I visited a builder of small precision grinding machines. Their slow feed axis leaves marks on the work because the present motor tugs from one magnetic rest point to the next. They need an AC servo motor, 1,200 a year, whose shaft turns by hand with the power off and no detent to be felt.

**Output:** 5.1 Nm continuous at 3,000 rpm (1,600 W), 33 Nm for a second or two, and 5,000 rpm in light rapid moves.

**Their drive:** 400 V three-phase. It reads a one-speed resolver and a winding thermistor. The cables end in M23 plugs, one power (8 poles) and one signal (12 poles). They leave to the rear, on some machines to the side.

**Mounting:** a 90 mm square pad to FF100: spigot 80 j6, four M6 bolts on a 100 mm circle, put in from the motor's side. Shaft end 19 k6 x 40, with a 6 mm key and an M6 end thread.

**Room:** 200 mm behind the mounting face and 90 mm above the shaft axis, the motor's own connectors included, the cables' plugs not. Mass up to 6 kg.

**Shaft load:** a belt pulls 410 N at the middle of the shaft end. Axial push is 225 N.

**Surroundings:** air up to 40 °C, coolant mist. The motor sits on an aluminium plate of 300 x 300 x 12 mm, and the winding must stay within its insulation class. The body needs IP65. The shaft exit is inside a dry belt guard, where IP54 will do, but wet machines must be able to take a standard lip seal with no other new parts.

**Service and shipping:** the resolver must be changeable from the rear with the motor in place. Shaft end and connectors travel protected.

**Cost:** works cost up to 450 euro, and 60,000 euro for all tooling.

We are a precision machining shop. We have no coil-winding machine, and our lathe needs a 0.021 mm band on diameters around 80 mm.

## Design

## What the feed axis asks

The bearings stand 107.5 mm apart, centre to centre. The belt pulls 39.5 mm in front of the first one. The front bearing therefore carries 410 x 147 / 107.5 = 561 N and the rear one 151 N. The washer's 110 N acts against the 225 N push; even if they added up, the 6205 would see 0.56 x 561 + 1.8 x 335 = 917 N against 14 kN, about 20,000 hours at 3,000 rpm before heat counts; the shaft diameters set their size.

The given shaft end has to carry the peak torque. Taken as a 15.5 mm bar, which is what the keyway leaves, it sees 16 x 33,000 / (π x 15.5³) = 45 MPa. The belt's bending adds 15 MPa. With a threefold keyway notch that makes about 240 MPa; tempered 42CrMo4 endures about 350.

The harder demands are smooth turning and heat.

## No teeth, so no rest points

| Question | Taken | Rejected | Why it loses |
|---|---|---|---|
| Stator core | smooth steel ring, coils in the air gap | toothed core | magnets pull toward teeth; skewing them only weakens the detent |
| Poles | eight | four | the yoke needs twice the thickness, 6.9 mm; its outside grows to 88 mm and leaves 1 mm of housing at the flats |
| Housing | extruded | die-cast | a casting tool takes a large share of the tooling money, and the bores still need machining |
| Axial location | front bearing fixed, rear floating | both fixed | at 90 K the housing outgrows the shaft by 107.5 x 11e-6 x 90 = 0.11 mm |

The smooth core has a price. The magnetic gap is 5.9 mm, so the magnets are 7.7 mm thick and weigh 24 x 28 = 672 g.

## Torque across a 5.9 mm gap

Twenty-four equal coils of 20 turns lie side by side, eight in series per phase. Equal coils suit a shop without a winder: each is wound on a bench former.

I estimate 0.63 T in the winding, still to be measured. Then:

- Torque constant: 3 x 160 x 2 x 0.63 x 0.084 x 0.0345 x 0.966 / √2 = 1.2 Nm/A.
- Peak current: 33 / 1.2 = 27.5 A; the connector takes 30 A continuously.
- Back EMF at 5,000 rpm: 1.2 / 3 x 524 x √3 = 363 V, 9% under 400 V on that estimate.
- Yoke flux: 0.63 x 34.5 / (4 x 3.45) = 1.6 T.

The rotor is a laminated octagon with 24 loaf magnets under a glass band. At 5,000 rpm the magnets load the band with 0.672 x 0.0275 x 524² / 2π = 0.8 kN, or 32 MPa over its 0.3 x 84 mm section. The running gap is 0.4 mm.

## Getting the heat out

At the rated point the copper loses 3 x 4.3² x 2.3 = 128 W. Wire eddies, yoke and bearings add about 44 W. Ceramic-filled epoxy fills the space round the coils; it carries their heat and their torque, since there are no teeth to do it. With estimated resistances of 0.41 K/W for the housing on its plate and 0.16 K/W for the winding above it, the winding rises about 93 K. Class F allows 105 K. A 2 s peak adds up to 3 x 27.5² x 2.3 x 2 / (516 x 0.385) = 53 K to the copper. A warm winding then reaches 186 °C, past class F's 155 and the class H resin's 180: films, liner and resin need a higher class, or the buyer must be asked how warm the winding is by then.

Of that rise 71 K is the housing's, so in air of 40 °C it burns a hand. It carries a hot-surface warning sign on its top, and its instructions, still to be written, must call for a screen that lets the air through wherever it can be touched in the machine.

## Steel parts in hot aluminium

The housing reaches about 111 °C, 91 K above the shop. Aluminium then opens away from steel:

- **Yoke:** 81 x 11e-6 x 91 = 0.08 mm of its 0.10 mm shrink fit is lost. A tab on every ring is therefore cast into a keyway of the housing, and a resin-filled groove stops the yoke from walking.
- **Front bearing:** the seat opens by 0.05 mm, more than its 0.024 mm press. A spring steel plate clamps the outer ring against the flange's lip.
- **Rear bearing:** it floats under a wave washer of about 90 N. An O-ring in its seat resists creep.

Both bearings run hot, so they get C3 clearance and polyurea grease for 160 °C. The front one has FKM seals.

## Pieces at 1,200 a year

| Piece | Material | Process | What it asks of the shape |
|---|---|---|---|
| Housing | 6063-T6 | extruded, bored, milled | one constant section; grooves and keyway come free |
| Flange, rear shield | 6061-T6 | turned, milled | seats and pilots on one axis |
| Rear cover | 6061-T6 | milled from plate | pocket and recess open to one side |
| Shaft | 42CrMo4 | turned, milled, induction-hardened under the lip seal, ground | undercuts for the wheel |
| Yoke and rotor laminations, 168 each | M400-50A | stamped | one stroke of a compound die each |
| Bearing plate | spring steel | laser-cut | flat |
| Resolver clamps | 6063-T6 | sawn from an extrusion | constant section |
| Yoke and end-turn insulation | PET | cut tube | no open seam |
| Cover gasket | silicone sponge | die-cut | flat |
| Protective caps | LDPE | injection moulded | draft, thin walls |

Stamping pays at about 200,000 sheets a year of each kind. Magnets, bearings, resolver, connectors, wire, resin, bore liner, warning sign, keys, O-rings and screws are bought.

## Leads, resolver and seals

Two angled M23 connectors stand on top, 32.5 mm apart. Each swivels outward to its own side. Their leads drop through sleeved 14 mm holes. The phase leads and those of the three thermistors end in the resin. Earth and resolver leads run back through a notch in the shield. The shield stays bare, to carry the earth.

The resolver sits behind the rear bearing. A key clocks its rotor to the magnets, three clamps hold its stator, and its six wires end in a plug.

O-rings seal the flange and the connectors, and a sponge gasket seals the cover. The flange has an empty 47 mm seat for a 25 x 47 lip seal.

## Order of work

1. Shrink the heated housing over the bonded yoke. Slide in the winding on its mandrel and pot it.
2. Feed the leads up and close the connectors while the housing is empty.
3. Build the rotor, with flange and front bearing on it, and guide it in from the front.
4. Tighten four M4 screws at 3.3 Nm. Each pulls 3.3 / (0.2 x 0.004) = 4,125 N; at a friction of 0.15 they hold 4 x 4,125 x 0.15 x 0.047 = 116 Nm against the 33 Nm peak.
5. Fit washer, shield and resolver. Lock the rotor with direct current, turn the resolver's stator to zero and clamp it. Close the cover, and stick the warning sign on the housing.

For a resolver change, only step 5 is undone, from the cover to the resolver.

## Check against the brief

| Target | Verdict |
|---|---|
| No detent | no teeth to cause one; to be tested |
| 5.1 Nm at 3,000 rpm, 33 Nm peak | to be tested; rests on the 0.63 T estimate, and the warm peak's heat stays open |
| 5,000 rpm | to be tested; about 37 V is left to drive current, so light load only. Mains 10% low give 360 V, under the back EMF: 19 turns a coil (345 V) or the drive's lowest voltage must be settled first |
| Drive and cables | met: 400 V winding, one-speed resolver, thermistors, 8- and 12-pole M23, rear or side exit. Pin order, excitation and thermistor type are to be agreed with the buyer |
| FF100 mounting | met: j6 leaves the spigot 0.019 mm, and the lathe needs 0.021 mm. It is turned to between 79.993 and 80.014, and any above 80.012 is polished down; a turned band that ended at 80.012 would start at 79.991, 0.002 mm below j6. The 100 mm circle is met; the holes are 7 mm, as FF100 gives, where 6.6 mm would leave the M6 bolts 0.4 mm less play |
| M6 bolts from the motor's side | met, through reliefs in the housing's corners: a 10 mm socket head clears them by 0.5 mm, a washer doesn't fit |
| Shaft end 19 k6 x 40, key, thread | met: 19.002 to 19.015 mm, 40 long, key 6 x 6 x 30, M6 16 deep |
| 200 mm behind the face | met: 172.2, or 178.2 with caps |
| 90 mm above the axis | met: 76.3, or 78.6 with caps |
| 6 kg | 5.1 kg estimated; to be weighed |
| 410 N and 225 N | shaft met, about 240 of 350 MPa; hot bearing life to be tested |
| Winding temperature | about 93 of 105 K, but missed in a warm 2 s peak; to be tested, and so is the liner's ageing at about 133 °C. Phenolic laminate is rated for about 120 °C, so the liner is an epoxy-glass tube of class F, which allows 155 °C |
| IP65 body, IP54 at the shaft | to be tested; the front bearing's own seals close the exit |
| Lip seal option | the 47 mm seat and 25 mm shaft fit it; its wear is to be tested. It is to be ordered in FKM, since nitrile stands about 100 °C and the housing reaches about 111 °C. At 5,000 rpm the lip runs at 6.5 m/s, where such seals ask for 55 HRC: every shaft is induction-hardened under it, which adds a step to its cost |
| Resolver change from the rear | met: drawn off past the shaft's end, its stator reaches 181.5 of the 200 mm |
| Protected for shipping | met: three caps |
| 450 euro, 60,000 euro tooling | not costed; quotes and the bench hours for 28,800 coils a year must be summed before release |

I accept two trade-offs. The winding is bench work, and the last two coils are tucked under the first by hand. A potted stator cannot be rewound. One more risk is unsettled: the bearings' inner rings may pass 110 °C, so their grease life must be worked out, and is the first thing to prove on a long run.

design.py (build123d, millimetres) builds the pieces and their assembly, and ends with product, the parts list, where each made piece names the folder of its shop programs. Its other words: bodies: what moves as one, the first standing still; joins: how the copies of a body hold; joints: a tree, each at 0 in the pose drawn; holds_by: the pair that keeps a setting, or hand, or load; loose: taken away before the rest moves; cables: drawn only; order: each copy with the way it comes from, and how far; show: about six seconds of the product at work; stands: false if it is held, hung or bolted down; mounted: what a wall, door or bench holds; in_place: wound, tied or threaded where it sits; yearly: how many are made in a year; spec: the ratings, loads, sizes and flows of such a product; drives: what moves each axis; tools: tool points with their payload; tolerances: datums, sizes and fits that matter, by piece. Part 1 of 2:

FILE: design.py
"""Slotless AC servo motor, 90 mm frame, 165 mm long, with resolver and two angled M23 connectors.

The main pieces on the motor's axis are built along Y; the shaft points to -Y and the mounting face is y = 0.
"""
import math

from build123d import *


# ---- Frame
FRAME = 90
AXIS_Z = FRAME / 2
FLANGE_T, HOUSING_L, COVER_T = 9, 149, 7
HOUSING_END = FLANGE_T + HOUSING_L
FLANGE_CORNER_D, BODY_CORNER_D = 114, 111
EDGE, LEAD_IN = 0.3, 0.5
SEAM = 0.5  # chamfers on the mounting face and where the housing meets the flange
PILOT_PLAY = 0.02  # turned H7/h6 at flange and shield, but the shield's pilot gets the lathe's 0.021, where h6 leaves 0.019: the mounting face runs true to the shaft within 0.03
DIAGONALS = (45, 135, 225, 315)

# ---- Screws: head diameter, head height, key, pitch
CAP_HEADS = {3: (5.5, 3, 2.5, 0.5), 4: (7, 4, 3, 0.7)}
M4_CLEAR, M4_BORE_D, M4_BORE_DEPTH = 4.5, 7.5, 4.2
M3_CLEAR, M2_5_CLEAR = 3.4, 2.7

# ---- Front flange; mates with an IEC 60072 flange FF100
SPIGOT_D, SPIGOT_H = 80, 3
SPIGOT_FIT = (-0.007, 0.014)  # as turned, masked from the paint; any above 80.012 is polished down to ISO 286: 80 j6
BOLT_CIRCLE, BOLT_HOLE_D = 100, 7
SCREW_CIRCLE, SCREW_OFFSET = 94, 12.5
FLANGE_SCREW_ANGLES = [a + SCREW_OFFSET for a in DIAGONALS]
RING_GROOVE_ID, RING_GROOVE_OD, RING_GROOVE_DEPTH, RING_GROOVE_R = 56, 72, 4, 3
SEAL_SEAT_D, SEAL_SEAT_END = 47, 9  # takes the optional DIN 3760 seal 25 x 47 x 7, of FKM
SEAL_SEAT_FIT = (0, 0.039)  # ISO 286: 47 H8, masked from the paint
LIP_D = 40
LIP_RELIEF_D, LIP_RELIEF = 46, 0.5  # the lip bears on the outer ring only
FLANGE_PILOT_D, FLANGE_PILOT_END = 84, 14.5
ORING_ID, ORING_CORD = 80, 2
ORING_GROOVE_D, ORING_GROOVE_W, ORING_GROOVE_Y = 80.8, 2.65, 10.2  # squeezes it by 20 %
FLANGE_BOSS_D = 63

# ---- Bearings (bore, outside, width) and what locates them
FRONT_BEARING, FRONT_BEARING_Y = (25, 52, 15), 12  # 6205-2RS C3; its contact seals close the shaft's exit
REAR_BEARING, REAR_BEARING_Y = (17, 40, 12), 121  # 6203-2Z C3
FRONT_BEARING_END = FRONT_BEARING_Y + FRONT_BEARING[2]
REAR_BEARING_END = REAR_BEARING_Y + REAR_BEARING[2]
BEARING_GRIP, SEAT_GRIP = 0.005, 0.01  # k5 journals; M6 seat in the flange, sealed with retaining compound
FRONT_JOURNAL_FIT, REAR_JOURNAL_FIT, SEAT_FIT = (0.002, 0.011), (0.001, 0.009), (-0.024, -0.005)  # ISO 286: 25 k5, 17 k5, 52 M6
# Heat opens the aluminium seat, so a spring plate clamps the front outer ring against the lip with about 3 kN
PLATE_ID, PLATE_T, PLATE_GAP, PLATE_CIRCLE, PLATE_THREAD_L = 45, 1.5, 0.2, 57.5, 7.5
PLATE_ANGLES = range(0, 360, 60)
FLANGE_BOSS_END = FRONT_BEARING_END - PLATE_GAP
# An O-ring in the rear seat keeps the floating outer ring from creeping; it is squeezed by 20 %
CREEP_CORD, CREEP_GROOVE_D, CREEP_GROOVE_W, CREEP_GROOVE_Y = 1.5, 42.4, 2, 126
SHAFT_RING_T, SHAFT_RING_GROOVE_D, SHAFT_RING_GROOVE_W = 1.2, 23.9, 1.3  # DIN 471 25
WAVE_OD, WAVE_ID, WAVE_T, WAVES = 39, 33, 0.5, 3
WAVE_FREE, WAVE_ROOM, WAVE_OVERLAP = 3.4, 2, 0.3  # 66 N/mm: 70 to 110 N over the lengths' tolerances

# ---- Stator
SHEET, SHEETS = 0.5, 168
STACK_Y, STACK_L = 33, SHEET * SHEETS
STACK_END = STACK_Y + STACK_L
YOKE_OD, YOKE_ID, YOKE_SHRINK = 81, 74.2, 0.1
# A tab on each ring is cast into a keyway of the housing, and takes the torque when heat eases the shrink fit
YOKE_TAB_W, YOKE_TAB_H, YOKE_KEY_PLAY, YOKE_KEY_R, YOKE_KEY_ANGLE = 4, 0.8, 0.3, 0.5, 22.5
FILM_T, FILM_OVERHANG, FILM_PLAY = 0.2, 1.5, 0.1
POTTING_Y, POTTING_END, POTTING_BORE, POTTING_CONE, POTTING_DRAFT = 15, 135.5, 49.5, 2, 0.5
ANCHOR_D, ANCHOR_Y, ANCHOR_W = 85, 29, 2  # the resin fills this groove of the housing, and locks the yoke against its shoulder
CUFF_L, CUFF_T = 13, 0.4
LINER_ID, LINER_WALL, LINER_END = 63.8, 0.4, STACK_END + 1
COILS, PHASES = 24, 3
TURNS, STRANDS, WIRE_D = 20, 2, 0.53  # 0.6 over grade 2 enamel: the 40 wires pack into a circle of 4.27
BUNDLE_D, TAPE_T = 4.27, 0.09  # each coil is lapped with polyimide tape, so two wraps lie between any two phases
COIL_D = BUNDLE_D + 2 * TAPE_T
COIL_R, COIL_BEND_R = 34.5, 3.5  # the ring of coils slides into the yoke's film with 0.25 of play
COIL_SPAN = 5 * 360 / (2 * COILS)
# Corners of the end turns: radius, angle from the coil's middle, distance beyond the stack
FRONT_TURN = [(COIL_R, COIL_SPAN / 2, 3.9), (39.5, 18, 6.5), (39.3, 1, 12.3), (34.9, -8, 14.6), (COIL_R, -COIL_SPAN / 2, 6.5)]
REAR_TURN = [(COIL_R, -COIL_SPAN / 2, 4.2), (28.1, -19, 5.5), (29.7, -2, 12.1), (33.9, 6, 12.1), (COIL_R, COIL_SPAN / 2, 6.4)]
PTC_SIZE, PTC_Y, PTC_COILS = (3.5, 6, 1.8), STACK_END + FILM_OVERHANG + 0.3, (1, 2, 3)  # one on each phase
PTC_R = COIL_R + COIL_D / 2 - 0.02  # pressed into the coil's tape

# ---- Rotor
POLES, MAGNET_ROWS = 8, 3
HUB_AF, HUB_CORNER_R, HUB_BORE, HUB_SHRINK = 47, 0.3, 22, 0.04  # shrunk onto a ground seat; a lamination die holds its bore within 0.015
HUB_RIB_H, HUB_RIB_PLAY = 0.8, 0.05  # a rib on each corner guides the magnets' bevelled feet onto their flats
HUB_HOLE_CIRCLE, HUB_HOLE_AF, HUB_HOLE_R = 34, 8, 2.5
TAB_W, TAB_H, TAB_R, HUB_KEYWAY_W, HUB_KEYWAY_DEPTH = 3.9, 1.7, 0.3, 4, 2
ROTOR_D, BAND_T = 63, 0.3
MAGNET_W, MAGNET_L, MAGNET_BEVEL = 19, STACK_L / MAGNET_ROWS, 1
PUTTY_L = 4  # makes up for the keyway; each millimetre in one hole corrects 1.8 g mm, and G2.5 allows 10 in all

# ---- Shaft; its end is DIN 748 19 k6 x 40 with a DIN 6885 key and a DIN 332 thread
SHAFT_D, SHAFT_L = 19, 40
OUTPUT_GRIP, OUTPUT_FIT = 0.008, (0.002, 0.015)  # ISO 286: 19 k6, ground to the middle of its band
KEY_W, KEY_L, KEY_FROM_TIP, KEYWAY_DEPTH = 6, 30, 3, 3.5
KEY_GRIP = 0.03  # P9
KEYWAY_W = KEY_W - KEY_GRIP
KEY_Y = -SHAFT_L + KEY_FROM_TIP + KEY_L / 2
KEY_ANGLE = 5
END_THREAD, END_THREAD_L, END_DRILL_L, END_CENTRE_D = 6, 16, 21, 8
COLLAR_D = 32
UNDERCUT_W, UNDERCUT = 2, 0.3
NECK_D, TAIL_D, TAIL_PLAY = 15, 12, 0.02
TAIL_THREAD, TAIL_PITCH, TAIL_RELIEF_D, SHAFT_END = 10, 1, 8.4, 161.5
TAIL_KEY_W, TAIL_KEY_L, TAIL_KEY_Y, TAIL_KEYWAY_DEPTH, TAIL_HUB_DEPTH = 4, 10, 148.5, 2.5, 1.8  # DIN 6885: clocks the resolver to the magnets
TAIL_CENTRE_D = 4

# ---- Housing
SIDE_GROOVES, GROOVE_W = (15.5, 21), 2
GROOVE_DEPTH, GROOVE_R = 1.5, 0.5
CORNER_GROOVE_STEP = 4.5
RELIEF_W, RELIEF_AT, RELIEF_END, RELIEF_R = 16, 52.5, 68, 4
EXTRUDED_BORE, SHIELD_SEAT_D = 76, 78
SIGN_SIDE, SIGN_T, SIGN_R, SIGN_Y = 30, 0.2, 1.5, 80  # warning sign on the top
FLANGE_THREAD_L, THREAD_L, SMALL_THREAD_L = 13, 10, 4.3
LEAD_HOLE_D, SLEEVE_D, SLEEVE_WALL = 14, 13.9, 0.7
SLEEVE_DEPTH, SLEEVE_RISE, SLEEVE_SLANT = 11.5, 3, 25  # cut on the slant, it passes the hole's inner edge by 1 or more all round

# ---- Rear shield and resolver
SHIELD_FLOOR = REAR_BEARING_END + WAVE_ROOM
SHIELD_Y, SHIELD_T, SHIELD_BOSS_D, SHIELD_BOSS_Y, SHIELD_HOLE_D = 137, 7, 48, 120, 26
SHIELD_END = SHIELD_Y + SHIELD_T
EAR_CIRCLE, EAR_W, EAR_T, EAR_POCKET_W, EAR_ROOT_R, EAR_UNDERSTEP = 88, 8, 4, 8.6, 3, 0.2
SHIELD_BLANK_D, SHIELD_RIM_D = 98, 74
EAR_Y = SHIELD_END - EAR_T
NOTCH_W, NOTCH_Z, NOTCH_R = 48, 28.5, 4
RESOLVER_D, RESOLVER_BODY_D, RESOLVER_BORE, RESOLVER_L, RESOLVER_RIM = 52.4, 48, 33, 20, 6  # size 21
RESOLVER_Y = SHIELD_FLOOR + 4
RESOLVER_ROTOR_D, RESOLVER_ROTOR_Y, RESOLVER_ROTOR_L = 32.4, RESOLVER_Y + 1, 16
NUT_Y = RESOLVER_ROTOR_Y + RESOLVER_ROTOR_L
CLAMP_CIRCLE, CLAMP_ANGLES = 60, (30, 150, 270)
CLAMP_L, CLAMP_W, CLAMP_T, CLAMP_HEEL_L = 11, 10, 4, 2
CLAMP_HEEL = RESOLVER_Y + RESOLVER_RIM - SHIELD_END
EARTH_R, EARTH_ANGLE, LUG_T, LUG_L, LUG_BARREL_Z = 32.5, 225, 0.8, 12, 1.9
EARTH_WASHER_T = 0.5
# The resolver's keyed socket opens to the rear, where a finger reaches its plug
PLUG_POLES, PLUG_PITCH, PLUG_SIZE, PLUG_Y, PLUG_Z, PLUG_PLAY = 6, 2, (14, 7.5, 4), 149, 27, 0.1
PLUG_DEPTH, PLUG_WALL, PLUG_KEY, BARB_SIZE, BARB_Y = 5, 1, 1, (4, 1.5, 0.4), 2

# ---- Rear cover and gasket
COVER_SCREW_ANGLES = [45 - SCREW_OFFSET, 135 + SCREW_OFFSET, 225 - SCREW_OFFSET, 315 + SCREW_OFFSET]
COVER_PILOT_H, COVER_PLAY, COVER_POCKET_D, COVER_FLOOR = 2, 0.1, 72, 2.5
COVER_RIM, COVER_LAND_W = 1.2, 7  # rim and lands bear on the housing, so the screws clamp metal to metal
GASKET_T, GASKET_RECESS, GASKET_PLAY, RECESS_R = 1.5, 1, 0.2, 2.2  # sponge, squeezed by a third
GASKET_ID = SHIELD_SEAT_D + 2 * GASKET_PLAY

# ---- Angled M23 connectors; heights from the housing's top, lengths from the swivel's axis
SOCKET_X, SOCKET_Y = 16.25, 134.7
BASE_W, BASE_T, BASE_R, BASE_SCREWS, BASE_HOLE_D, BASE_H = 25.7, 2.5, 3, 19.8, 2.7, 10
BASE_SCALLOP_D = 5.2
BASE_ORING_ID, BASE_ORING_CORD, BASE_GROOVE_W, BASE_GROOVE_DEPTH = 18, 1.5, 2, 1.2
COLUMN_D, BARREL_Z, CROWN_R = 25, 19.3, 0.5
SWIVEL_IN, SWIVEL_OUT = 15, 220  # degrees, each way until the bare barrel meets its neighbour
COLUMN_BORE, SWIVEL_D, SWIVEL_Z, SWIVEL_PLAY = 16, 20, 4, 0.1
BARREL_FACETS = [(5, 12), (8.2, 9.2), (12.3, 3.3), (12.3, -3.3), (8.2, -9.2), (4, -12)]
HOOD_Y, HOOD_SEAT_Z, BARREL_END, BARREL_RING_D, BARREL_RING_L = 3.3, 11, 22.5, 23.8, 1.5
HOOP_Y, HOOP_L, HOOP_W, HOOP_H, HOOP_R = 6.5, 5, 26.5, 19, 7
MOUTH_THREAD, MOUTH_END, MOUTH_D, MOUTH_Y = 23, 37.5, 20.5, 29  # M23 x 1
INSERT_D, INSERT_Y, INSERT_L = 16, 11, 20
PIN_L = 26
POWER_PINS = [(-4.8, -0.5), (-2, 3.8), (2, 3.8), (4.8, -0.5)]  # earth, U, V, W
SPARE_PINS = [(-3.8, -4.2), (-1.3, -5.4), (1.3, -5.4), (3.8, -4.2)]  # for the brake option
SIGNAL_RINGS = [(5.6, 9), (2.2, 3)]  # radius and number of contacts
POWER_PIN_D, SIGNAL_PIN_D, CRIMP_WALL = 2, 1, 0.4

# ---- Protective caps
CAP_WALL, CAP_BLEND, DRAFT = 1, 0.4, 0.6
PROTECTOR_L, PROTECTOR_COLLAR_D, PROTECTOR_R = 42.5, 30.5, 2
RIDGE_W, RIDGE_Z, RIDGE_L, RIDGE_R, RIDGE_EDGE_R = 9, 13.4, 40, 3, 1
DIMPLE_D, DIMPLE_DEPTH, GATE_D = 3.5, 0.25, 1.2
CAP_PLAY, CAP_GRIP = 0.3, 0.4  # the bore is clear; three ribs in it grip, and the wall springs between them
RIB_R, RIB_L, RIB_LEAD_IN, RIB_ANGLES = 0.5, 8, 2.5, (60, 180, 300)
LONG_RIB_L, LONG_RIB_H, LONG_RIB_CREST = 25, 0.8, 0.3  # the protector's, with crests parallel to the shaft
DUST_CAP_Y = BARREL_END + BARREL_RING_L
DUST_CAP_L, DUST_CAP_FLARE_D, DUST_CAP_FLARE_Y = 19.5, 28.5, 8


def polar(radius, angle):
    return radius * math.cos(math.radians(angle)), radius * math.sin(math.radians(angle))


def across(y):
    """The plane across the axis at y; its normal points forward."""
    return Plane.XZ.offset(-y)


def half_section(corners):
    """Half of a turned section from corners (diameter, y); a third value chamfers that corner."""
    with BuildSketch() as section:
        Polygon(*[(d / 2, y) for d, y, *_ in corners], align=None)
        for d, y, *size in corners:
            if size:
                chamfer(vertices().sort_by_distance((d / 2, y, 0))[0], size[0])
    return section.sketch


def frame_outline(corner_d, y=0, inset=0):
    """The square frame with its turned corners."""
    with BuildSketch(across(y)) as outline:
        Rectangle(FRAME - 2 * inset, FRAME - 2 * inset)
        Circle(corner_d / 2 - inset, mode=Mode.INTERSECT)
    return outline.sketch


def on_circle(diameter, angles, y, facing=-1):
    """Places on a circle round the axis; their Z points forward (-1) or to the rear (1)."""
    return [Location((x, y, z), (-90 * facing, 0, 0)) for x, z in (polar(diameter / 2, a) for a in angles)]


# ---------------------------------------------------------------- Frame pieces

FLANGE_SEAT_D = FRONT_BEARING[1] - SEAT_GRIP
FLANGE_SECTION = [
    (SEAL_SEAT_D, -SPIGOT_H, EDGE), (SPIGOT_D, -SPIGOT_H, LEAD_IN), (SPIGOT_D, 0), (FLANGE_CORNER_D, 0),
    (FLANGE_CORNER_D, FLANGE_T), (FLANGE_PILOT_D - PILOT_PLAY, FLANGE_T),
    (FLANGE_PILOT_D - PILOT_PLAY, FLANGE_PILOT_END, LEAD_IN), (FLANGE_BOSS_D, FLANGE_PILOT_END),
    (FLANGE_BOSS_D, FLANGE_BOSS_END, LEAD_IN), (FLANGE_SEAT_D, FLANGE_BOSS_END, LEAD_IN),
    (FLANGE_SEAT_D, FRONT_BEARING_Y), (LIP_RELIEF_D, FRONT_BEARING_Y), (LIP_RELIEF_D, FRONT_BEARING_Y - LIP_RELIEF),
    (LIP_D, FRONT_BEARING_Y - LIP_RELIEF), (LIP_D, SEAL_SEAT_END), (SEAL_SEAT_D, SEAL_SEAT_END)]


def groove(inner_d, outer_d, y, width):
    """The section of a groove between two diameters, from y to the rear."""
    return half_section([(inner_d, y), (outer_d, y), (outer_d, y + width), (inner_d, y + width)])


def make_front_flange():
    with BuildPart() as flange:
        revolve(half_section(FLANGE_SECTION), Axis.Y)
        extrude(frame_outline(2 * FRAME, -SPIGOT_H), -(SPIGOT_H + FLANGE_BOSS_END), mode=Mode.INTERSECT)
        for y, size in ((0, SEAM), (FLANGE_T, EDGE)):
            chamfer(faces().filter_by(Axis.Y).filter_by_position(Axis.Y, y - EDGE, y + EDGE)[0].outer_wire().edges(), size)
        revolve(groove(ORING_GROOVE_D, FLANGE_PILOT_D, ORING_GROOVE_Y, ORING_GROOVE_W), Axis.Y, mode=Mode.SUBTRACT)
        with BuildSketch():  # ring groove in the spigot's face
            with Locations((RING_GROOVE_ID / 2, -SPIGOT_H)):
                Rectangle((RING_GROOVE_OD - RING_GROOVE_ID) / 2, RING_GROOVE_DEPTH, align=Align.MIN)
            fillet(vertices().group_by(Axis.Y)[-1], RING_GROOVE_R)
        revolve(axis=Axis.Y, mode=Mode.SUBTRACT)
        with Locations(*on_circle(BOLT_CIRCLE, DIAGONALS, 0)):
            Hole(BOLT_HOLE_D / 2)
        with Locations(*on_circle(SCREW_CIRCLE, FLANGE_SCREW_ANGLES, 0)):
            CounterBoreHole(M4_CLEAR / 2, M4_BORE_D / 2, M4_BORE_DEPTH)
        with Locations(*on_circle(PLATE_CIRCLE, PLATE_ANGLES, FLANGE_BOSS_END, 1)):
            Hole(2.5 / 2, PLATE_THREAD_L)
    return flange.part


def make_bearing_plate():
    with BuildPart() as plate:
        with BuildSketch():
            Circle(FLANGE_BOSS_D / 2)
            Circle(PLATE_ID / 2, mode=Mode.SUBTRACT)
            with PolarLocations(PLATE_CIRCLE / 2, len(PLATE_ANGLES)):
                Circle(M2_5_CLEAR / 2, mode=Mode.SUBTRACT)
        extrude(amount=PLATE_T)
    return plate.part


def yoke_keyway():
    with BuildSketch() as keyway:
        with PolarLocations(YOKE_OD / 2 + YOKE_TAB_H + YOKE_KEY_PLAY, 1, 270 - YOKE_KEY_ANGLE):
            RectangleRounded(YOKE_OD / 4, YOKE_TAB_W + YOKE_KEY_PLAY, YOKE_KEY_R, align=(Align.MAX, Align.CENTER))
    return keyway.sketch


def housing_profile():
    """The extrusion, with its cooling grooves and the keyway for the yoke."""
    with BuildSketch() as profile:
        Rectangle(FRAME, FRAME)
        Circle(BODY_CORNER_D / 2, mode=Mode.INTERSECT)
        with Locations(*[(side * FRAME / 2, way * z) for side in (-1, 1) for way in (-1, 1) for z in SIDE_GROOVES]):
            RectangleRounded(2 * GROOVE_DEPTH, GROOVE_W, GROOVE_R, mode=Mode.SUBTRACT)
        for k in (-1, 0, 1):
            with PolarLocations(BODY_CORNER_D / 2, 4, DIAGONALS[0] + k * CORNER_GROOVE_STEP):
                SlotOverall(2 * GROOVE_DEPTH, GROOVE_W, mode=Mode.SUBTRACT)
        Circle(EXTRUDED_BORE / 2, mode=Mode.SUBTRACT)
        add(yoke_keyway(), mode=Mode.SUBTRACT)
    return profile.sketch


HOUSING_BORE = [
    (FLANGE_PILOT_D + 2 * LEAD_IN, FLANGE_T), (FLANGE_PILOT_D, FLANGE_T + 2 * LEAD_IN), (FLANGE_PILOT_D, ANCHOR_Y + ANCHOR_W),
    (YOKE_OD, STACK_Y), (YOKE_OD, STACK_END), (SHIELD_SEAT_D, STACK_END), (SHIELD_SEAT_D, HOUSING_END - LEAD_IN),
    (SHIELD_SEAT_D + 2 * LEAD_IN, HOUSING_END)]
SOCKET_PLACES = [(-SOCKET_X, SOCKET_Y), (SOCKET_X, SOCKET_Y)]
SOCKET_SCREW_PLACES = [(x + i * BASE_SCREWS / 2, y + j * BASE_SCREWS / 2) for x, y in SOCKET_PLACES for i in (-1, 1) for j in (-1, 1)]


def make_housing():
    """Its origin is in the mounting face."""
    with BuildPart() as housing:
        extrude(frame_outline(BODY_CORNER_D, FLANGE_T), -HOUSING_L)
        chamfer(edges().group_by(Axis.Y)[0], SEAM)
        extrude(across(FLANGE_T) * housing_profile(), -HOUSING_L, mode=Mode.INTERSECT)
        revolve(half_section([(0, FLANGE_T), *HOUSING_BORE, (0, HOUSING_END)]), Axis.Y, mode=Mode.SUBTRACT)
        revolve(groove(SHIELD_SEAT_D, YOKE_OD + 2 * UNDERCUT, STACK_END - UNDERCUT_W, UNDERCUT_W), Axis.Y, mode=Mode.SUBTRACT)
        revolve(groove(YOKE_OD, ANCHOR_D, ANCHOR_Y, ANCHOR_W), Axis.Y, mode=Mode.SUBTRACT)
        with BuildPart(mode=Mode.SUBTRACT):  # reliefs for the mounting bolts
            with BuildSketch(across(RELIEF_END)):
                with PolarLocations(RELIEF_AT + RELIEF_W / 2, 4, DIAGONALS[0]):
                    SlotCenterToCenter(RELIEF_W, RELIEF_W)
            extrude(amount=RELIEF_END)
            fillet(edges().group_by(Axis.Y)[-1], RELIEF_R)
        with BuildSketch(across(EAR_Y)):  # pockets for the shield's ears
            with PolarLocations(EAR_CIRCLE / 2 - EAR_POCKET_W / 2, 4, DIAGONALS[0]):
                SlotCenterToCenter(EAR_POCKET_W, EAR_POCKET_W)
        extrude(amount=-(HOUSING_END - EAR_Y), mode=Mode.SUBTRACT)
        with Locations(*on_circle(SCREW_CIRCLE, FLANGE_SCREW_ANGLES, FLANGE_T)):
            Hole(4 / 2, FLANGE_THREAD_L)
        with Locations(*on_circle(EAR_CIRCLE, DIAGONALS, EAR_Y, 1), *on_circle(SCREW_CIRCLE, COVER_SCREW_ANGLES, HOUSING_END, 1)):
            Hole(4 / 2, THREAD_L)
        with Locations(*[(x, y, FRAME / 2) for x, y in SOCKET_PLACES]):
            Hole(LEAD_HOLE_D / 2, FRAME / 4)
        with Locations(*[(x, y, FRAME / 2) for x, y in SOCKET_SCREW_PLACES]):
            Hole(2.5 / 2, SMALL_THREAD_L)
    return housing.part


SHIELD_PILOT_D = SHIELD_SEAT_D - PILOT_PLAY
SHIELD_BORE_D = REAR_BEARING[1] + 0.02  # G6: the outer ring floats
RESOLVER_SEAT_D = RESOLVER_D + 0.04  # F7: the stator is turned in it to align it
SHIELD_SECTION = [
    (SHIELD_BORE_D, SHIELD_BOSS_Y, LEAD_IN), (SHIELD_BOSS_D, SHIELD_BOSS_Y, LEAD_IN), (SHIELD_BOSS_D, SHIELD_Y),
    (SHIELD_PILOT_D, SHIELD_Y, LEAD_IN), (SHIELD_PILOT_D, EAR_Y), (SHIELD_BLANK_D, EAR_Y), (SHIELD_BLANK_D, SHIELD_END),
    (RESOLVER_SEAT_D, SHIELD_END, LEAD_IN), (RESOLVER_SEAT_D, RESOLVER_Y), (SHIELD_HOLE_D, RESOLVER_Y),
    (SHIELD_HOLE_D, SHIELD_FLOOR), (SHIELD_BORE_D, SHIELD_FLOOR)]


def shield_outline():
    """The plate with its four ears, seen along the axis."""
    with BuildSketch() as outline:
        Circle(SHIELD_RIM_D / 2)
        with PolarLocations(EAR_CIRCLE / 2 - EAR_W, 4, DIAGONALS[0]):
            SlotCenterToCenter(2 * EAR_W, EAR_W)
        fillet([v for v in vertices() if abs(math.hypot(v.X, v.Y) - SHIELD_RIM_D / 2) < 0.01 and abs(v.Y) > EAR_W], EAR_ROOT_R)
    return outline.sketch


def make_rear_shield():
    """Its origin is in the mounting face."""
    with BuildPart() as shield:
        revolve(half_section(SHIELD_SECTION), Axis.Y)
        revolve(groove(SHIELD_HOLE_D, CREEP_GROOVE_D, CREEP_GROOVE_Y, CREEP_GROOVE_W), Axis.Y, mode=Mode.SUBTRACT)
        with BuildSketch(across(SHIELD_END)):
            Circle(FRAME)
            add(shield_outline(), mode=Mode.SUBTRACT)
        extrude(amount=EAR_T + EAR_UNDERSTEP, mode=Mode.SUBTRACT)
        with BuildSketch(across(SHIELD_END)):  # notch for the leads
            with Locations((0, NOTCH_Z)):
                RectangleRounded(NOTCH_W, NOTCH_W, NOTCH_R, align=(Align.CENTER, Align.MIN))
        extrude(amount=SHIELD_T, mode=Mode.SUBTRACT)
        with Locations(*on_circle(EAR_CIRCLE, DIAGONALS, SHIELD_END, 1)):
            Hole(M4_CLEAR / 2)
        with Locations(*on_circle(CLAMP_CIRCLE, CLAMP_ANGLES, SHIELD_END, 1)):
            Hole(3 / 2, SHIELD_T)
        with Locations(*on_circle(2 * EARTH_R, [EARTH_ANGLE], SHIELD_END, 1)):
            Hole(4 / 2, SHIELD_T)
    return shield.part


COVER_PILOT_D = SHIELD_SEAT_D - COVER_PLAY


def recess_outline(inset=0):
    """The outer wall of the gasket's recess, or a line so far inside it; the screws stay outside."""
    with BuildSketch() as outline:
        Rectangle(FRAME - 2 * (COVER_RIM + inset), FRAME - 2 * (COVER_RIM + inset))
        Circle(BODY_CORNER_D / 2 - COVER_RIM - inset, mode=Mode.INTERSECT)
        for x, y in (polar(SCREW_CIRCLE / 2, a) for a in COVER_SCREW_ANGLES):
            with Locations((x + math.copysign(COVER_LAND_W, x), y)):
                SlotCenterToCenter(2 * COVER_LAND_W, COVER_LAND_W + 2 * inset, mode=Mode.SUBTRACT)
        if inset < RECESS_R:
            fillet([v for v in vertices() if max(abs(v.X), abs(v.Y)) > FRAME / 2 - COVER_RIM - inset - 0.01], RECESS_R - inset)
    return outline.sketch


def make_rear_cover():
    """Its origin is in the face that meets the housing."""
    with BuildPart() as cover:
        extrude(frame_outline(BODY_CORNER_D), -COVER_T)
        chamfer(edges().group_by(Axis.Y)[-1], LEAD_IN)
        extrude(across(0) * recess_outline(), -GASKET_RECESS, mode=Mode.SUBTRACT)
        revolve(half_section([(0, -COVER_PILOT_H), (COVER_PILOT_D, -COVER_PILOT_H, LEAD_IN), (COVER_PILOT_D, GASKET_RECESS), (0, GASKET_RECESS)]), Axis.Y)
        with Locations(Location((0, -COVER_PILOT_H, 0), (90, 0, 0))):  # room for the resolver's nut and the leads
            Hole(COVER_POCKET_D / 2, COVER_PILOT_H + COVER_T - COVER_FLOOR)
        with Locations(*on_circle(SCREW_CIRCLE, COVER_SCREW_ANGLES, COVER_T, 1)):
            CounterBoreHole(M4_CLEAR / 2, M4_BORE_D / 2, M4_BORE_DEPTH)
    return cover.part


def make_cover_gasket():
    with BuildPart() as gasket:
        with BuildSketch():
            add(recess_outline(GASKET_PLAY))
            Circle(GASKET_ID / 2, mode=Mode.SUBTRACT)
        extrude(amount=GASKET_T)
    return gasket.part


CLAMP_SECTION = [(-CLAMP_L / 2, 0), (CLAMP_L / 2 - CLAMP_HEEL_L, 0), (CLAMP_L / 2 - CLAMP_HEEL_L, -CLAMP_HEEL),
                 (CLAMP_L / 2, -CLAMP_HEEL), (CLAMP_L / 2, CLAMP_T), (-CLAMP_L / 2, CLAMP_T)]


def make_resolver_clamp():
    """A strap clamp: its heel stands on the shield, its toe on the resolver's rim."""
    with BuildPart() as clamp:
        with BuildSketch(Plane.XZ):
            Polygon(*CLAMP_SECTION, align=None)
        extrude(amount=CLAMP_W / 2, both=True)
        Hole(M3_CLEAR / 2)
    return clamp.part


# ---------------------------------------------------------------- Stator

def yoke_outline():
    with BuildSketch() as outline:
        Circle((YOKE_OD + YOKE_SHRINK) / 2)
        with Locations((0, YOKE_OD / 2)):
            RectangleRounded(YOKE_TAB_W, 2 * YOKE_TAB_H, YOKE_KEY_R)
    return outline.sketch


def make_yoke_lamination():
    with BuildPart() as sheet:
        extrude(yoke_outline(), SHEET)
        Hole(YOKE_ID / 2)
    return sheet.part


def coil_point(radius, angle, y):
    """A point of a coil; y = 0 is the front of the stack."""
    x, z = polar(radius, 90 - angle)
    return Vector(x, y, z)


def make_coil():
    """The outside of its taped bundle of turns. The end turns flare outward at the front and inward at the rear, and lap over those of its neighbours."""
    front, rear = [coil_point(r, a, -h) for r, a, h in FRONT_TURN], [coil_point(r, a, STACK_L + h) for r, a, h in REAR_TURN]
    sides = [coil_point(COIL_R, way * COIL_SPAN / 2, STACK_L / 2) for way in (1, -1)]
    with BuildPart() as coil:
        for start, turn, end in ((sides[0], front, sides[1]), (sides[1], rear, sides[0])):
            with BuildLine() as path:
                FilletPolyline(start, *turn, end, radius=COIL_BEND_R)
            with BuildSketch(Plane(start, z_dir=turn[0] - start)):
                Circle(COIL_D / 2)
            sweep(path=path.wire())
    return coil.part


def tube(outer_d, wall, length):
    with BuildPart() as piece:
        revolve(groove(outer_d - 2 * wall, outer_d, 0, length), Axis.Y)
    return piece.part


LINER_TUBE = (LINER_ID + 2 * LINER_WALL, LINER_WALL, LINER_END - POTTING_Y)
YOKE_FILM = (YOKE_ID - FILM_PLAY, FILM_T, STACK_L + 2 * FILM_OVERHANG)
CUFF_FILM = (FLANGE_PILOT_D - FILM_PLAY, CUFF_T, CUFF_L)
BAND_TUBE = (ROTOR_D, BAND_T, STACK_L)


def make_bore_liner():
    return tube(*LINER_TUBE)


def make_yoke_insulation():
    """Spiral-wound polyester, class F: it has no open seam between copper and yoke."""
    return tube(*YOKE_FILM)


def make_end_turn_insulation():
    return tube(*CUFF_FILM)


def sleeve_body():
    """The room that a sleeve takes; its origin is in the housing's top, and its long side is toward +X."""
    with BuildPart() as body:
        with Locations((0, 0, SLEEVE_RISE)):
            Cylinder(SLEEVE_D / 2, 2 * SLEEVE_DEPTH, align=(Align.CENTER, Align.CENTER, Align.MAX))
        split(bisect_by=Plane(Location((0, 0, -SLEEVE_DEPTH), (0, SLEEVE_SLANT, 0))))
    return body.part


def make_lead_sleeve():
    with BuildPart() as sleeve:
        add(sleeve_body())
        Hole(SLEEVE_D / 2 - SLEEVE_WALL)
    return sleeve.part


def make_thermistor():
    with BuildPart() as sensor:
        Box(*PTC_SIZE, align=(Align.CENTER, Align.MIN, Align.MIN))
        fillet(edges().filter_by(Axis.Y), 0.6)
    return sensor.part


COIL_PLACES = [Location((0, STACK_Y, 0), (0, k * 360 / COILS, 0)) for k in range(COILS)]
PTC_ANGLES = [k * 360 / COILS + COIL_SPAN / 2 for k in PTC_COILS]
PTC_PLACES = [Rot(0, a, 0) * Pos(0, PTC_Y, PTC_R) for a in PTC_ANGLES]
SLEEVE_PLACES = [Location((x, y, FRAME / 2), (0, 0, turn)) for (x, y), turn in zip(SOCKET_PLACES, (180, 0))]
FILM_OD, FILM_ID, CUFF_ID = YOKE_FILM[0], YOKE_FILM[0] - 2 * FILM_T, CUFF_FILM[0] - 2 * CUFF_T
FILM_Y, FILM_END, CUFF_END = STACK_Y - FILM_OVERHANG, STACK_END + FILM_OVERHANG, POTTING_Y + CUFF_L
POTTING_SECTION = [
    (LINER_TUBE[0], POTTING_Y), (CUFF_ID, POTTING_Y), (CUFF_ID, CUFF_END), (FLANGE_PILOT_D, CUFF_END), (FLANGE_PILOT_D, ANCHOR_Y),
    (ANCHOR_D, ANCHOR_Y), (ANCHOR_D, ANCHOR_Y + ANCHOR_W), (FLANGE_PILOT_D, ANCHOR_Y + ANCHOR_W), (YOKE_OD, STACK_Y),
    (FILM_OD, STACK_Y), (FILM_OD, FILM_Y), (FILM_ID, FILM_Y), (FILM_ID, FILM_END), (FILM_OD, FILM_END), (FILM_OD, STACK_END),
    (SHIELD_SEAT_D, STACK_END), (SHIELD_SEAT_D, POTTING_END), (POTTING_BORE + POTTING_DRAFT, POTTING_END),
    (POTTING_BORE, LINER_END + POTTING_CONE), (LINER_ID, LINER_END), (LINER_TUBE[0], LINER_END)]


def make_potting():
    """Cast under vacuum in the housing, round coils, links and thermistors; it covers the end turns by 1.8 toward the flange and 4.2 toward the shield.

    Its origin is in the mounting face.
    """
    with BuildPart() as potting:
        with BuildSketch(across(POTTING_END)):  # the key that it casts round the yoke's tabs
            add(yoke_keyway())
            Circle(EXTRUDED_BORE / 2, mode=Mode.SUBTRACT)
        extrude(amount=POTTING_END - ANCHOR_Y)
        with BuildSketch(across(STACK_END)):
            add(yoke_outline(), rotation=180 - YOKE_KEY_ANGLE)
        extrude(amount=STACK_L, mode=Mode.SUBTRACT)
        revolve(half_section(POTTING_SECTION), Axis.Y)
        for places, body in ((SLEEVE_PLACES, sleeve_body()), (PTC_PLACES, make_thermistor()), (COIL_PLACES, make_coil())):
            with Locations(*places):
                add(body, mode=Mode.SUBTRACT, clean=False)
    return potting.part


# ---------------------------------------------------------------- Rotor

FRONT_JOURNAL_D, REAR_JOURNAL_D = FRONT_BEARING[0] + BEARING_GRIP, REAR_BEARING[0] + BEARING_GRIP
OUTPUT_D, HUB_SEAT_D, TAIL_SEAT_D = SHAFT_D + OUTPUT_GRIP, HUB_BORE + HUB_SHRINK, TAIL_D - TAIL_PLAY
NECK_Y, THREAD_Y = REAR_BEARING_END + 1, NUT_Y - 1
SHAFT_STEPS = [
    (OUTPUT_D, -SHAFT_L, 1), (OUTPUT_D, 0), (FRONT_JOURNAL_D, 0, LEAD_IN), (FRONT_JOURNAL_D, FRONT_BEARING_END),
    (COLLAR_D, FRONT_BEARING_END, EDGE), (COLLAR_D, STACK_Y, EDGE), (HUB_SEAT_D, STACK_Y), (HUB_SEAT_D, REAR_BEARING_Y, LEAD_IN),
    (REAR_JOURNAL_D, REAR_BEARING_Y), (REAR_JOURNAL_D, NECK_Y, LEAD_IN), (NECK_D, NECK_Y), (NECK_D, RESOLVER_ROTOR_Y, EDGE),
    (TAIL_SEAT_D, RESOLVER_ROTOR_Y), (TAIL_SEAT_D, THREAD_Y, EDGE), (TAIL_THREAD, THREAD_Y), (TAIL_THREAD, SHAFT_END, LEAD_IN)]
# Grooves: bottom diameter, diameter of the seat, front flank, width
FRONT_GROOVES = [
    (SHAFT_D - 2 * UNDERCUT, OUTPUT_D, -UNDERCUT_W, UNDERCUT_W),
    (SHAFT_RING_GROOVE_D, FRONT_JOURNAL_D, FRONT_BEARING_Y - SHAFT_RING_GROOVE_W, SHAFT_RING_GROOVE_W),
    (FRONT_BEARING[0] - 2 * UNDERCUT, FRONT_JOURNAL_D, FRONT_BEARING_END - UNDERCUT_W, UNDERCUT_W)]
REAR_GROOVES = [
    (HUB_BORE - 2 * UNDERCUT, HUB_SEAT_D, STACK_Y, UNDERCUT_W),
    (REAR_BEARING[0] - 2 * UNDERCUT, REAR_JOURNAL_D, REAR_BEARING_Y, UNDERCUT_W),
    (TAIL_D - 2 * UNDERCUT, TAIL_SEAT_D, RESOLVER_ROTOR_Y, UNDERCUT_W),
    (TAIL_RELIEF_D, TAIL_THREAD, THREAD_Y, UNDERCUT_W)]
CENTRE_SLOPE = math.tan(math.radians(30))


def make_shaft():
    """Its origin is at the shoulder of the output end, in the mounting face."""
    with BuildPart() as shaft:
        revolve(half_section([(0, -SHAFT_L), *SHAFT_STEPS, (0, SHAFT_END)]), Axis.Y)
        for bottom, seat, y, width in FRONT_GROOVES + REAR_GROOVES:
            revolve(groove(bottom, seat + 1, y, width), Axis.Y, mode=Mode.SUBTRACT)
        with Locations(Location((0, -SHAFT_L, 0), (90, 0, 0))):
            CounterSinkHole(END_THREAD / 2, END_CENTRE_D / 2, END_THREAD_L, 60)
            Hole((END_THREAD - 1) / 2, END_DRILL_L)
        revolve(half_section([(0, SHAFT_END - TAIL_CENTRE_D / 2 / CENTRE_SLOPE), (TAIL_CENTRE_D, SHAFT_END), (0, SHAFT_END)]), Axis.Y, mode=Mode.SUBTRACT)
        with BuildSketch(Plane.XY.offset(SHAFT_D / 2 - KEYWAY_DEPTH)):
            with Locations((0, KEY_Y)):
                SlotOverall(KEY_L, KEYWAY_W, rotation=90)
        extrude(amount=KEY_W, mode=Mode.SUBTRACT)
        with BuildSketch(Plane.XY.offset(TAIL_D / 2 - TAIL_KEYWAY_DEPTH)):
            with Locations((0, TAIL_KEY_Y)):
                SlotOverall(TAIL_KEY_L, TAIL_KEY_W - KEY_GRIP, rotation=90)
        extrude(amount=TAIL_KEY_W, mode=Mode.SUBTRACT)
        with BuildSketch(Plane.XY.offset(HUB_BORE / 2 - HUB_KEYWAY_DEPTH)):  # clocks and drives the laminations
            with Locations((0, (STACK_Y + REAR_BEARING_Y) / 2)):
                SlotCenterToCenter(REAR_BEARING_Y - STACK_Y, HUB_KEYWAY_W, rotation=90)
        extrude(amount=COLLAR_D / 2, mode=Mode.SUBTRACT)
    return shaft.part


def hub_corners():
    """An octagon with a sloping rib on each corner."""
    foot = MAGNET_W / 2 - MAGNET_BEVEL + HUB_RIB_PLAY
    half = [(HUB_AF / 2, foot), (HUB_AF / 2 + HUB_RIB_H, foot + HUB_RIB_H)]
    flat = [Vector(x, -y) for x, y in half[::-1]] + [Vector(x, y) for x, y in half]
    return [corner.rotate(Axis.Z, pole * 360 / POLES) for pole in range(POLES) for corner in flat]


def hub_holes(count, first=0):
    """They lower the inertia, one under each pole."""
    with BuildSketch() as holes:
        with PolarLocations(HUB_HOLE_CIRCLE / 2, count, first):
            RegularPolygon(HUB_HOLE_AF / 2, 6, major_radius=False, rotation=30)
        fillet(vertices(), HUB_HOLE_R)
    return holes.sketch


def make_rotor_lamination():
    with BuildPart() as sheet:
        with BuildSketch():
            Polygon(*hub_corners(), align=None)
            fillet(vertices(), HUB_CORNER_R)
            Circle(HUB_BORE / 2, mode=Mode.SUBTRACT)
            with Locations((0, HUB_BORE / 2)):
                RectangleRounded(TAB_W, 2 * TAB_H, TAB_R)
            add(hub_holes(POLES), mode=Mode.SUBTRACT)
        extrude(amount=SHEET)
    return sheet.part


def make_balancing_putty():
    """A plug in one of the hub's holes; its origin is on the rotor's axis."""
    with BuildPart() as putty:
        extrude(hub_holes(1, 90), PUTTY_L)
    return putty.part


def make_magnet():
    """A loaf with a flat foot; its origin is on the rotor's axis."""
    with BuildPart() as magnet:
        with BuildSketch(across(0)):
            Circle(ROTOR_D / 2 - BAND_T)
            with Locations((0, HUB_AF / 2)):
                Rectangle(MAGNET_W, HUB_AF, align=(Align.CENTER, Align.MIN), mode=Mode.INTERSECT)
            chamfer(vertices().group_by(Axis.Y)[0], MAGNET_BEVEL)
        extrude(amount=-MAGNET_L)
        chamfer(edges().group_by(Axis.Y)[0] + edges().group_by(Axis.Y)[-1], EDGE)
    return magnet.part


def make_rotor_band():
    """Tape wound onto the magnets under tension, cured and ground: its 5 kN of hoop force are six times their pull at 5000 rpm."""
    return tube(*BAND_TUBE)


def make_key(width, length):
    with BuildPart() as key:
        with BuildSketch():
            SlotOverall(length, width, rotation=90)
        extrude(amount=width)
        chamfer(edges().group_by(Axis.Z)[0] + edges().group_by(Axis.Z)[-1], EDGE)
    return key.part


# ---------------------------------------------------------------- Bought parts

def make_cap_screw(d, length):
    """ISO 4762."""
    head_d, head_h, key, pitch = CAP_HEADS[d]
    with BuildPart() as screw:
        Cylinder(head_d / 2, head_h, align=(Align.CENTER, Align.CENTER, Align.MIN))
        Cylinder(d / 2, length, align=(Align.CENTER, Align.CENTER, Align.MAX))
        chamfer(edges().sort_by(Axis.Z)[-1], d / 10)
        chamfer(edges().sort_by(Axis.Z)[0], 0.65 * pitch)
        with BuildSketch(Plane.XY.offset(head_h)):
            RegularPolygon(key / 2, 6, major_radius=False)
        extrude(amount=-0.55 * head_h, mode=Mode.SUBTRACT)
    return screw.part


def make_button_screw(length):
    """ISO 7380 M2.5."""
    with BuildPart() as screw:
        with BuildSketch(Plane.XZ):
            with BuildLine():
                Polyline((1.1, 1.5), (0, 1.5), (0, -length), (0.95, -length), (1.25, 0.3 - length), (1.25, 0), (2.35, 0), (2.35, 0.3))
                RadiusArc((2.35, 0.3), (1.1, 1.5), -2.6)
            make_face()
        revolve(axis=Axis.Z)
        with BuildSketch(Plane.XY.offset(1.5)):
            RegularPolygon(1.5 / 2, 6, major_radius=False)
        extrude(amount=-1, mode=Mode.SUBTRACT)
    return screw.part


def make_thin_nut():
    """ISO 8675 M10 x 1: the fine-pitch nut with the sizes of ISO 4035."""
    with BuildPart() as nut:
        with BuildSketch():
            RegularPolygon(16 / 2, 6, major_radius=False)
        extrude(amount=5)
        with BuildSketch(Plane.XZ):
            Polygon((TAIL_THREAD / 2, 0), (8, 0), (9.3, 1), (9.3, 4), (8, 5), (TAIL_THREAD / 2, 5), align=None)
        revolve(axis=Axis.Z, mode=Mode.INTERSECT)
    return nut.part


def raceway(bore, outside, width, play=0):
    """The room that the balls sweep."""
    with BuildPart() as balls:
        with Locations((0, 0, width / 2)):
            Torus((bore + outside) / 4, 0.15 * (outside - bore) + play)
    return balls.part


def make_inner_ring(bore, outside, width):
    with BuildPart() as ring:
        Cylinder((bore + 0.32 * (outside - bore)) / 2, width, align=(Align.CENTER, Align.CENTER, Align.MIN))
        Hole(bore / 2)
        add(raceway(bore, outside, width, 0.03), mode=Mode.SUBTRACT)
    return ring.part


def make_outer_ring(bore, outside, width):
    """With balls and seals, which stand back from the faces."""
    inside, land = bore + 0.32 * (outside - bore) + 0.4, outside - 0.3 * (outside - bore)
    with BuildPart() as ring:
        Cylinder(outside / 2, width, align=(Align.CENTER, Align.CENTER, Align.MIN))
        chamfer(edges().filter_by(GeomType.CIRCLE), EDGE)
        with Locations((0, 0, 0), (0, 0, width)):
            Cylinder(land / 2, 2 * EDGE, mode=Mode.SUBTRACT)
        Hole(inside / 2)
        add(raceway(bore, outside, width))
    return ring.part


def make_shaft_ring():
    """DIN 471 25 x 1.2, as it sits in its groove."""
    with BuildPart() as ring:
        with BuildSketch():
            with Locations((0, -0.6)):
                Circle(SHAFT_RING_GROOVE_D / 2 + 2.4)
            with Locations((-3, 14), (3, 14)):
                Circle(2.2)
                Circle(1, mode=Mode.SUBTRACT)
            Circle(SHAFT_RING_GROOVE_D / 2, mode=Mode.SUBTRACT)
            Rectangle(2, SHAFT_RING_GROOVE_D, align=(Align.CENTER, Align.MIN), mode=Mode.SUBTRACT)
        extrude(amount=SHAFT_RING_T)
    return ring.part


def make_wave_washer():
    """Squeezed from its free height, and drawn a little into bearing and shield."""
    rise = (WAVE_ROOM + WAVE_OVERLAP - WAVE_T) / 2
    with BuildPart() as washer:
        with BuildLine() as rims:
            for d in (WAVE_ID, WAVE_OD):
                Spline(*[(*polar(d / 2, a), rise * (1 + math.cos(math.radians(WAVES * a)))) for a in range(0, 360, 15)], periodic=True)
        add(Solid.extrude(Face.make_surface_from_curves(*rims.edges()), (0, 0, WAVE_T)))
    return washer.part


def make_o_ring(bore, cord):
    with BuildPart() as ring:
        Torus((bore + cord) / 2, cord / 2)
    return ring.part


def make_resolver_stator():
    with BuildPart() as stator:
        revolve(half_section([(RESOLVER_BORE, 0), (RESOLVER_D, 0, LEAD_IN), (RESOLVER_D, RESOLVER_RIM), (RESOLVER_BODY_D, RESOLVER_RIM),
                              (RESOLVER_BODY_D, RESOLVER_L, LEAD_IN), (RESOLVER_BORE, RESOLVER_L)]), Axis.Y)
    return stator.part

def make_resolver_rotor():
    with BuildPart() as rotor:
        revolve(half_section([(TAIL_D, 0, EDGE), (RESOLVER_ROTOR_D, 0, LEAD_IN), (RESOLVER_ROTOR_D, RESOLVER_ROTOR_L, LEAD_IN), (TAIL_D, RESOLVER_ROTOR_L)]), Axis.Y)
        Box(TAIL_KEY_W, RESOLVER_ROTOR_L, TAIL_D / 2 + TAIL_HUB_DEPTH, align=(Align.CENTER, Align.MIN, Align.MIN), mode=Mode.SUBTRACT)
    return rotor.part


def plug_outline(y, play=0):
    """One bevelled corner keys the plug."""
    with BuildSketch(across(y)) as outline:
        with Locations((0, PLUG_Z)):
            Rectangle(PLUG_SIZE[0] + play, PLUG_SIZE[2] + play)
        chamfer(vertices().sort_by(Axis((0, 0, 0), (1, 1, 0)))[0], PLUG_KEY)
    return outline.sketch


def make_resolver_socket():
    """It stands on the resolver's stator; its origin is on the axis, at the plug's tip."""
    top = PLUG_Z + PLUG_SIZE[2] / 2 + PLUG_WALL
    with BuildPart() as socket:
        with BuildSketch(across(PLUG_DEPTH)):
            Rectangle(PLUG_SIZE[0] + 2 * PLUG_WALL, top, align=(Align.CENTER, Align.MIN))
            Circle(RESOLVER_BODY_D / 2, mode=Mode.SUBTRACT)
        extrude(amount=PLUG_DEPTH + 2 * PLUG_WALL)
        extrude(plug_outline(PLUG_DEPTH, PLUG_PLAY), PLUG_DEPTH, mode=Mode.SUBTRACT)
        with Locations((0, BARB_Y + BARB_SIZE[1] / 2, top)):  # window for the barb
            Box(BARB_SIZE[0] + PLUG_PLAY, BARB_SIZE[1] + PLUG_PLAY, 3 * PLUG_WALL, mode=Mode.SUBTRACT)
    return socket.part


PLUG_PINS = [(k - (PLUG_POLES - 1) / 2) * PLUG_PITCH for k in range(PLUG_POLES)]


def make_resolver_plug():
    (width, length, height), top = BARB_SIZE, PLUG_Z + PLUG_SIZE[2] / 2
    with BuildPart() as plug:
        extrude(plug_outline(0), -PLUG_SIZE[1])
        chamfer(edges().group_by(Axis.Y)[0], EDGE)
        with BuildSketch(Plane.YZ):
            Polygon((BARB_Y, top), (BARB_Y + length, top), (BARB_Y + length, top + height), align=None)
        extrude(amount=width / 2, both=True)
        with Locations(*[Location((x, PLUG_SIZE[1], PLUG_Z), (-90, 0, 0)) for x in PLUG_PINS]):
            Hole(SIGNAL_PIN_D / 2 + PLUG_PLAY, PLUG_DEPTH)
    return plug.part


def make_earth_lug():
    """A ring terminal for M4; its barrel lies along Y."""
    with BuildPart() as lug:
        with BuildSketch():
            Circle(4)
            Rectangle(3.4, LUG_L, align=(Align.CENTER, Align.MIN))
            Circle(4.3 / 2, mode=Mode.SUBTRACT)
        extrude(amount=LUG_T)
        with BuildSketch(across(LUG_L)):
            with Locations((0, LUG_BARREL_Z)):
                Circle(1.8)
                Circle(1, mode=Mode.SUBTRACT)
        extrude(amount=5)
    return lug.part


def make_earth_washer():
    """DIN 137 M4, pressed flat."""
    with BuildPart() as washer:
        Cylinder(9 / 2, EARTH_WASHER_T, align=(Align.CENTER, Align.CENTER, Align.MIN))
        Hole(4.3 / 2)
    return washer.part


def make_warning_sign():
    """A hot-surface triangle, read from the rear. Its black print is drawn as openings over the black housing."""
    foot = SIGN_SIDE * math.sqrt(3) / 6
    with BuildPart() as sign:
        with BuildSketch():
            Polygon((0, -2 * foot), (SIGN_SIDE / 2, foot), (-SIGN_SIDE / 2, foot), align=None)
            fillet(vertices(), SIGN_R)
            with Locations((0, foot - 4)):
                SlotOverall(12, 1.4, mode=Mode.SUBTRACT)
            with Locations((-4, foot - 9), (0, foot - 9), (4, foot - 9)):
                SlotOverall(6, 1.4, rotation=90, mode=Mode.SUBTRACT)
        extrude(amount=SIGN_T)
    return sign.part


def barrel_section(y):
    with BuildSketch(across(y)) as section:
        with Locations((0, BARREL_Z)):
            Polygon(*[(-x, z) for x, z in BARREL_FACETS], *BARREL_FACETS[::-1], align=None)
    return section.sketch


def make_connector_base():
    with BuildPart() as base:
        with BuildSketch():
            RectangleRounded(BASE_W, BASE_W, BASE_R)
        extrude(amount=BASE_T)
        fillet(edges().group_by(Axis.Z)[-1], LEAD_IN)
        Cylinder(COLUMN_D / 2, BASE_H, align=(Align.CENTER, Align.CENTER, Align.MIN))
        with Locations((0, 0, BASE_H)):
            CounterBoreHole(COLUMN_BORE / 2, SWIVEL_D / 2, BASE_H - SWIVEL_Z)
            with GridLocations(BASE_SCREWS, BASE_SCREWS, 2, 2):
                CounterBoreHole(BASE_HOLE_D / 2, BASE_SCALLOP_D / 2, BASE_H - BASE_T)
        with BuildSketch():
            Circle((BASE_ORING_ID + BASE_ORING_CORD + BASE_GROOVE_W) / 2)
            Circle((BASE_ORING_ID + BASE_ORING_CORD - BASE_GROOVE_W) / 2, mode=Mode.SUBTRACT)
        extrude(amount=BASE_GROOVE_DEPTH, mode=Mode.SUBTRACT)
    return base.part


def make_connector_elbow():
    """The upright that swivels in the base."""
    with BuildPart() as elbow:
        extrude(barrel_section(HOOD_Y), HOOD_Y + COLUMN_D / 2)
        with BuildSketch(Plane.XY.offset(BASE_H)):
            Circle(COLUMN_D / 2)
        extrude(amount=COLUMN_D, mode=Mode.INTERSECT)
        with BuildSketch(Plane.XY.offset(BASE_H)):
            Circle(COLUMN_D / 2)
        extrude(amount=BARREL_Z + BARREL_FACETS[2][1] - BASE_H)
        fillet(faces().sort_by(Axis.Z)[-1].edges().filter_by(GeomType.CIRCLE), CROWN_R)
        with Locations((0, HOOD_Y, HOOD_SEAT_Z)):  # seat for the hood
            Box(COLUMN_D, COLUMN_D, COLUMN_D, align=(Align.CENTER, Align.MIN, Align.MIN), mode=Mode.SUBTRACT)
        with BuildSketch(Plane.XY.offset(SWIVEL_Z)):
            Circle((SWIVEL_D - SWIVEL_PLAY) / 2)
        extrude(amount=BASE_H - SWIVEL_Z)
        Cylinder(COLUMN_BORE / 2, BARREL_Z, align=(Align.CENTER, Align.CENTER, Align.MIN), mode=Mode.SUBTRACT)
        with BuildSketch(across(HOOD_Y)):
            with Locations((0, BARREL_Z)):
                Circle(INSERT_D / 2)
        extrude(amount=HOOD_Y + COLUMN_BORE / 2 - 2, mode=Mode.SUBTRACT)
    return elbow.part


def make_connector_hood():
    """The barrel with the M23 x 1 mouth; it closes the elbow."""
    with BuildPart() as hood:
        extrude(barrel_section(HOOD_Y), -(BARREL_END - HOOD_Y))
        with BuildSketch(across(HOOP_Y)):
            with Locations((0, BARREL_Z)):
                RectangleRounded(HOOP_W, HOOP_H, HOOP_R)
        hoop = extrude(amount=-HOOP_L, mode=Mode.PRIVATE)
        add(hoop.fillet(1, hoop.edges().group_by(Axis.Y)[0] + hoop.edges().group_by(Axis.Y)[-1]))
        with BuildSketch(across(BARREL_END)):
            with Locations((0, BARREL_Z)):
                Circle(BARREL_RING_D / 2)
        extrude(amount=-BARREL_RING_L)
        with BuildSketch(across(BARREL_END)):
            with Locations((0, BARREL_Z)):
                Circle(MOUTH_THREAD / 2)
        extrude(amount=-(MOUTH_END - BARREL_END))
        chamfer(edges().sort_by(Axis.Y)[-1], LEAD_IN)
        with Locations(Location((0, MOUTH_END, BARREL_Z), (-90, 0, 0))):
            CounterBoreHole(INSERT_D / 2, MOUTH_D / 2, MOUTH_END - MOUTH_Y)
        Cylinder(COLUMN_D / 2 + SWIVEL_PLAY, HOOD_SEAT_Z, align=(Align.CENTER, Align.CENTER, Align.MIN), mode=Mode.SUBTRACT)
        Cylinder(COLUMN_BORE / 2, BARREL_Z, align=(Align.CENTER, Align.CENTER, Align.MIN), mode=Mode.SUBTRACT)
    return hood.part


SIGNAL_PINS = [polar(r, 90 + k * 360 / n) for r, n in SIGNAL_RINGS for k in range(n)]


def make_insert(cavities):
    """A contact carrier with its coding groove; cavities are (places, contact diameter)."""
    with BuildPart() as insert:
        with BuildSketch(across(0)):
            Circle(INSERT_D / 2)
            for places, d in cavities:
                with Locations(*places):
                    Circle(d / 2 + CRIMP_WALL, mode=Mode.SUBTRACT)
        extrude(amount=-INSERT_L)
        with Locations((0, INSERT_L, INSERT_D / 2)):
            Box(2, 4, 2, mode=Mode.SUBTRACT)
    return insert.part


def make_contact(d):
    """A crimp barrel and a pin."""
    with BuildPart() as contact:
        revolve(half_section([(d, 0), (d + 2 * CRIMP_WALL, 0), (d + 2 * CRIMP_WALL, INSERT_L), (d, INSERT_L), (d, PIN_L, d / 4), (0, PIN_L), (0, 5), (d, 5)]), Axis.Y)
    return contact.part


# ---------------------------------------------------------------- Protective caps

TAPER = math.tan(math.radians(DRAFT))


def grip_ribs(d, floor):
    """Ribs that grip a diameter; they run from a cap's floor toward +Y, and end in a lead-in."""
    crest, low = (d - CAP_GRIP) / 2, RIB_R - RIB_L * TAPER
    with BuildPart() as rib:
        revolve(half_section([(0, floor), (2 * RIB_R, floor), (2 * low, floor + RIB_L), (0.2, floor + RIB_L + RIB_LEAD_IN), (0, floor + RIB_L + RIB_LEAD_IN)]), Axis.Y)
    return [Rot(0, a, 0) * Pos(0, 0, crest + RIB_R) * rib.part for a in RIB_ANGLES]
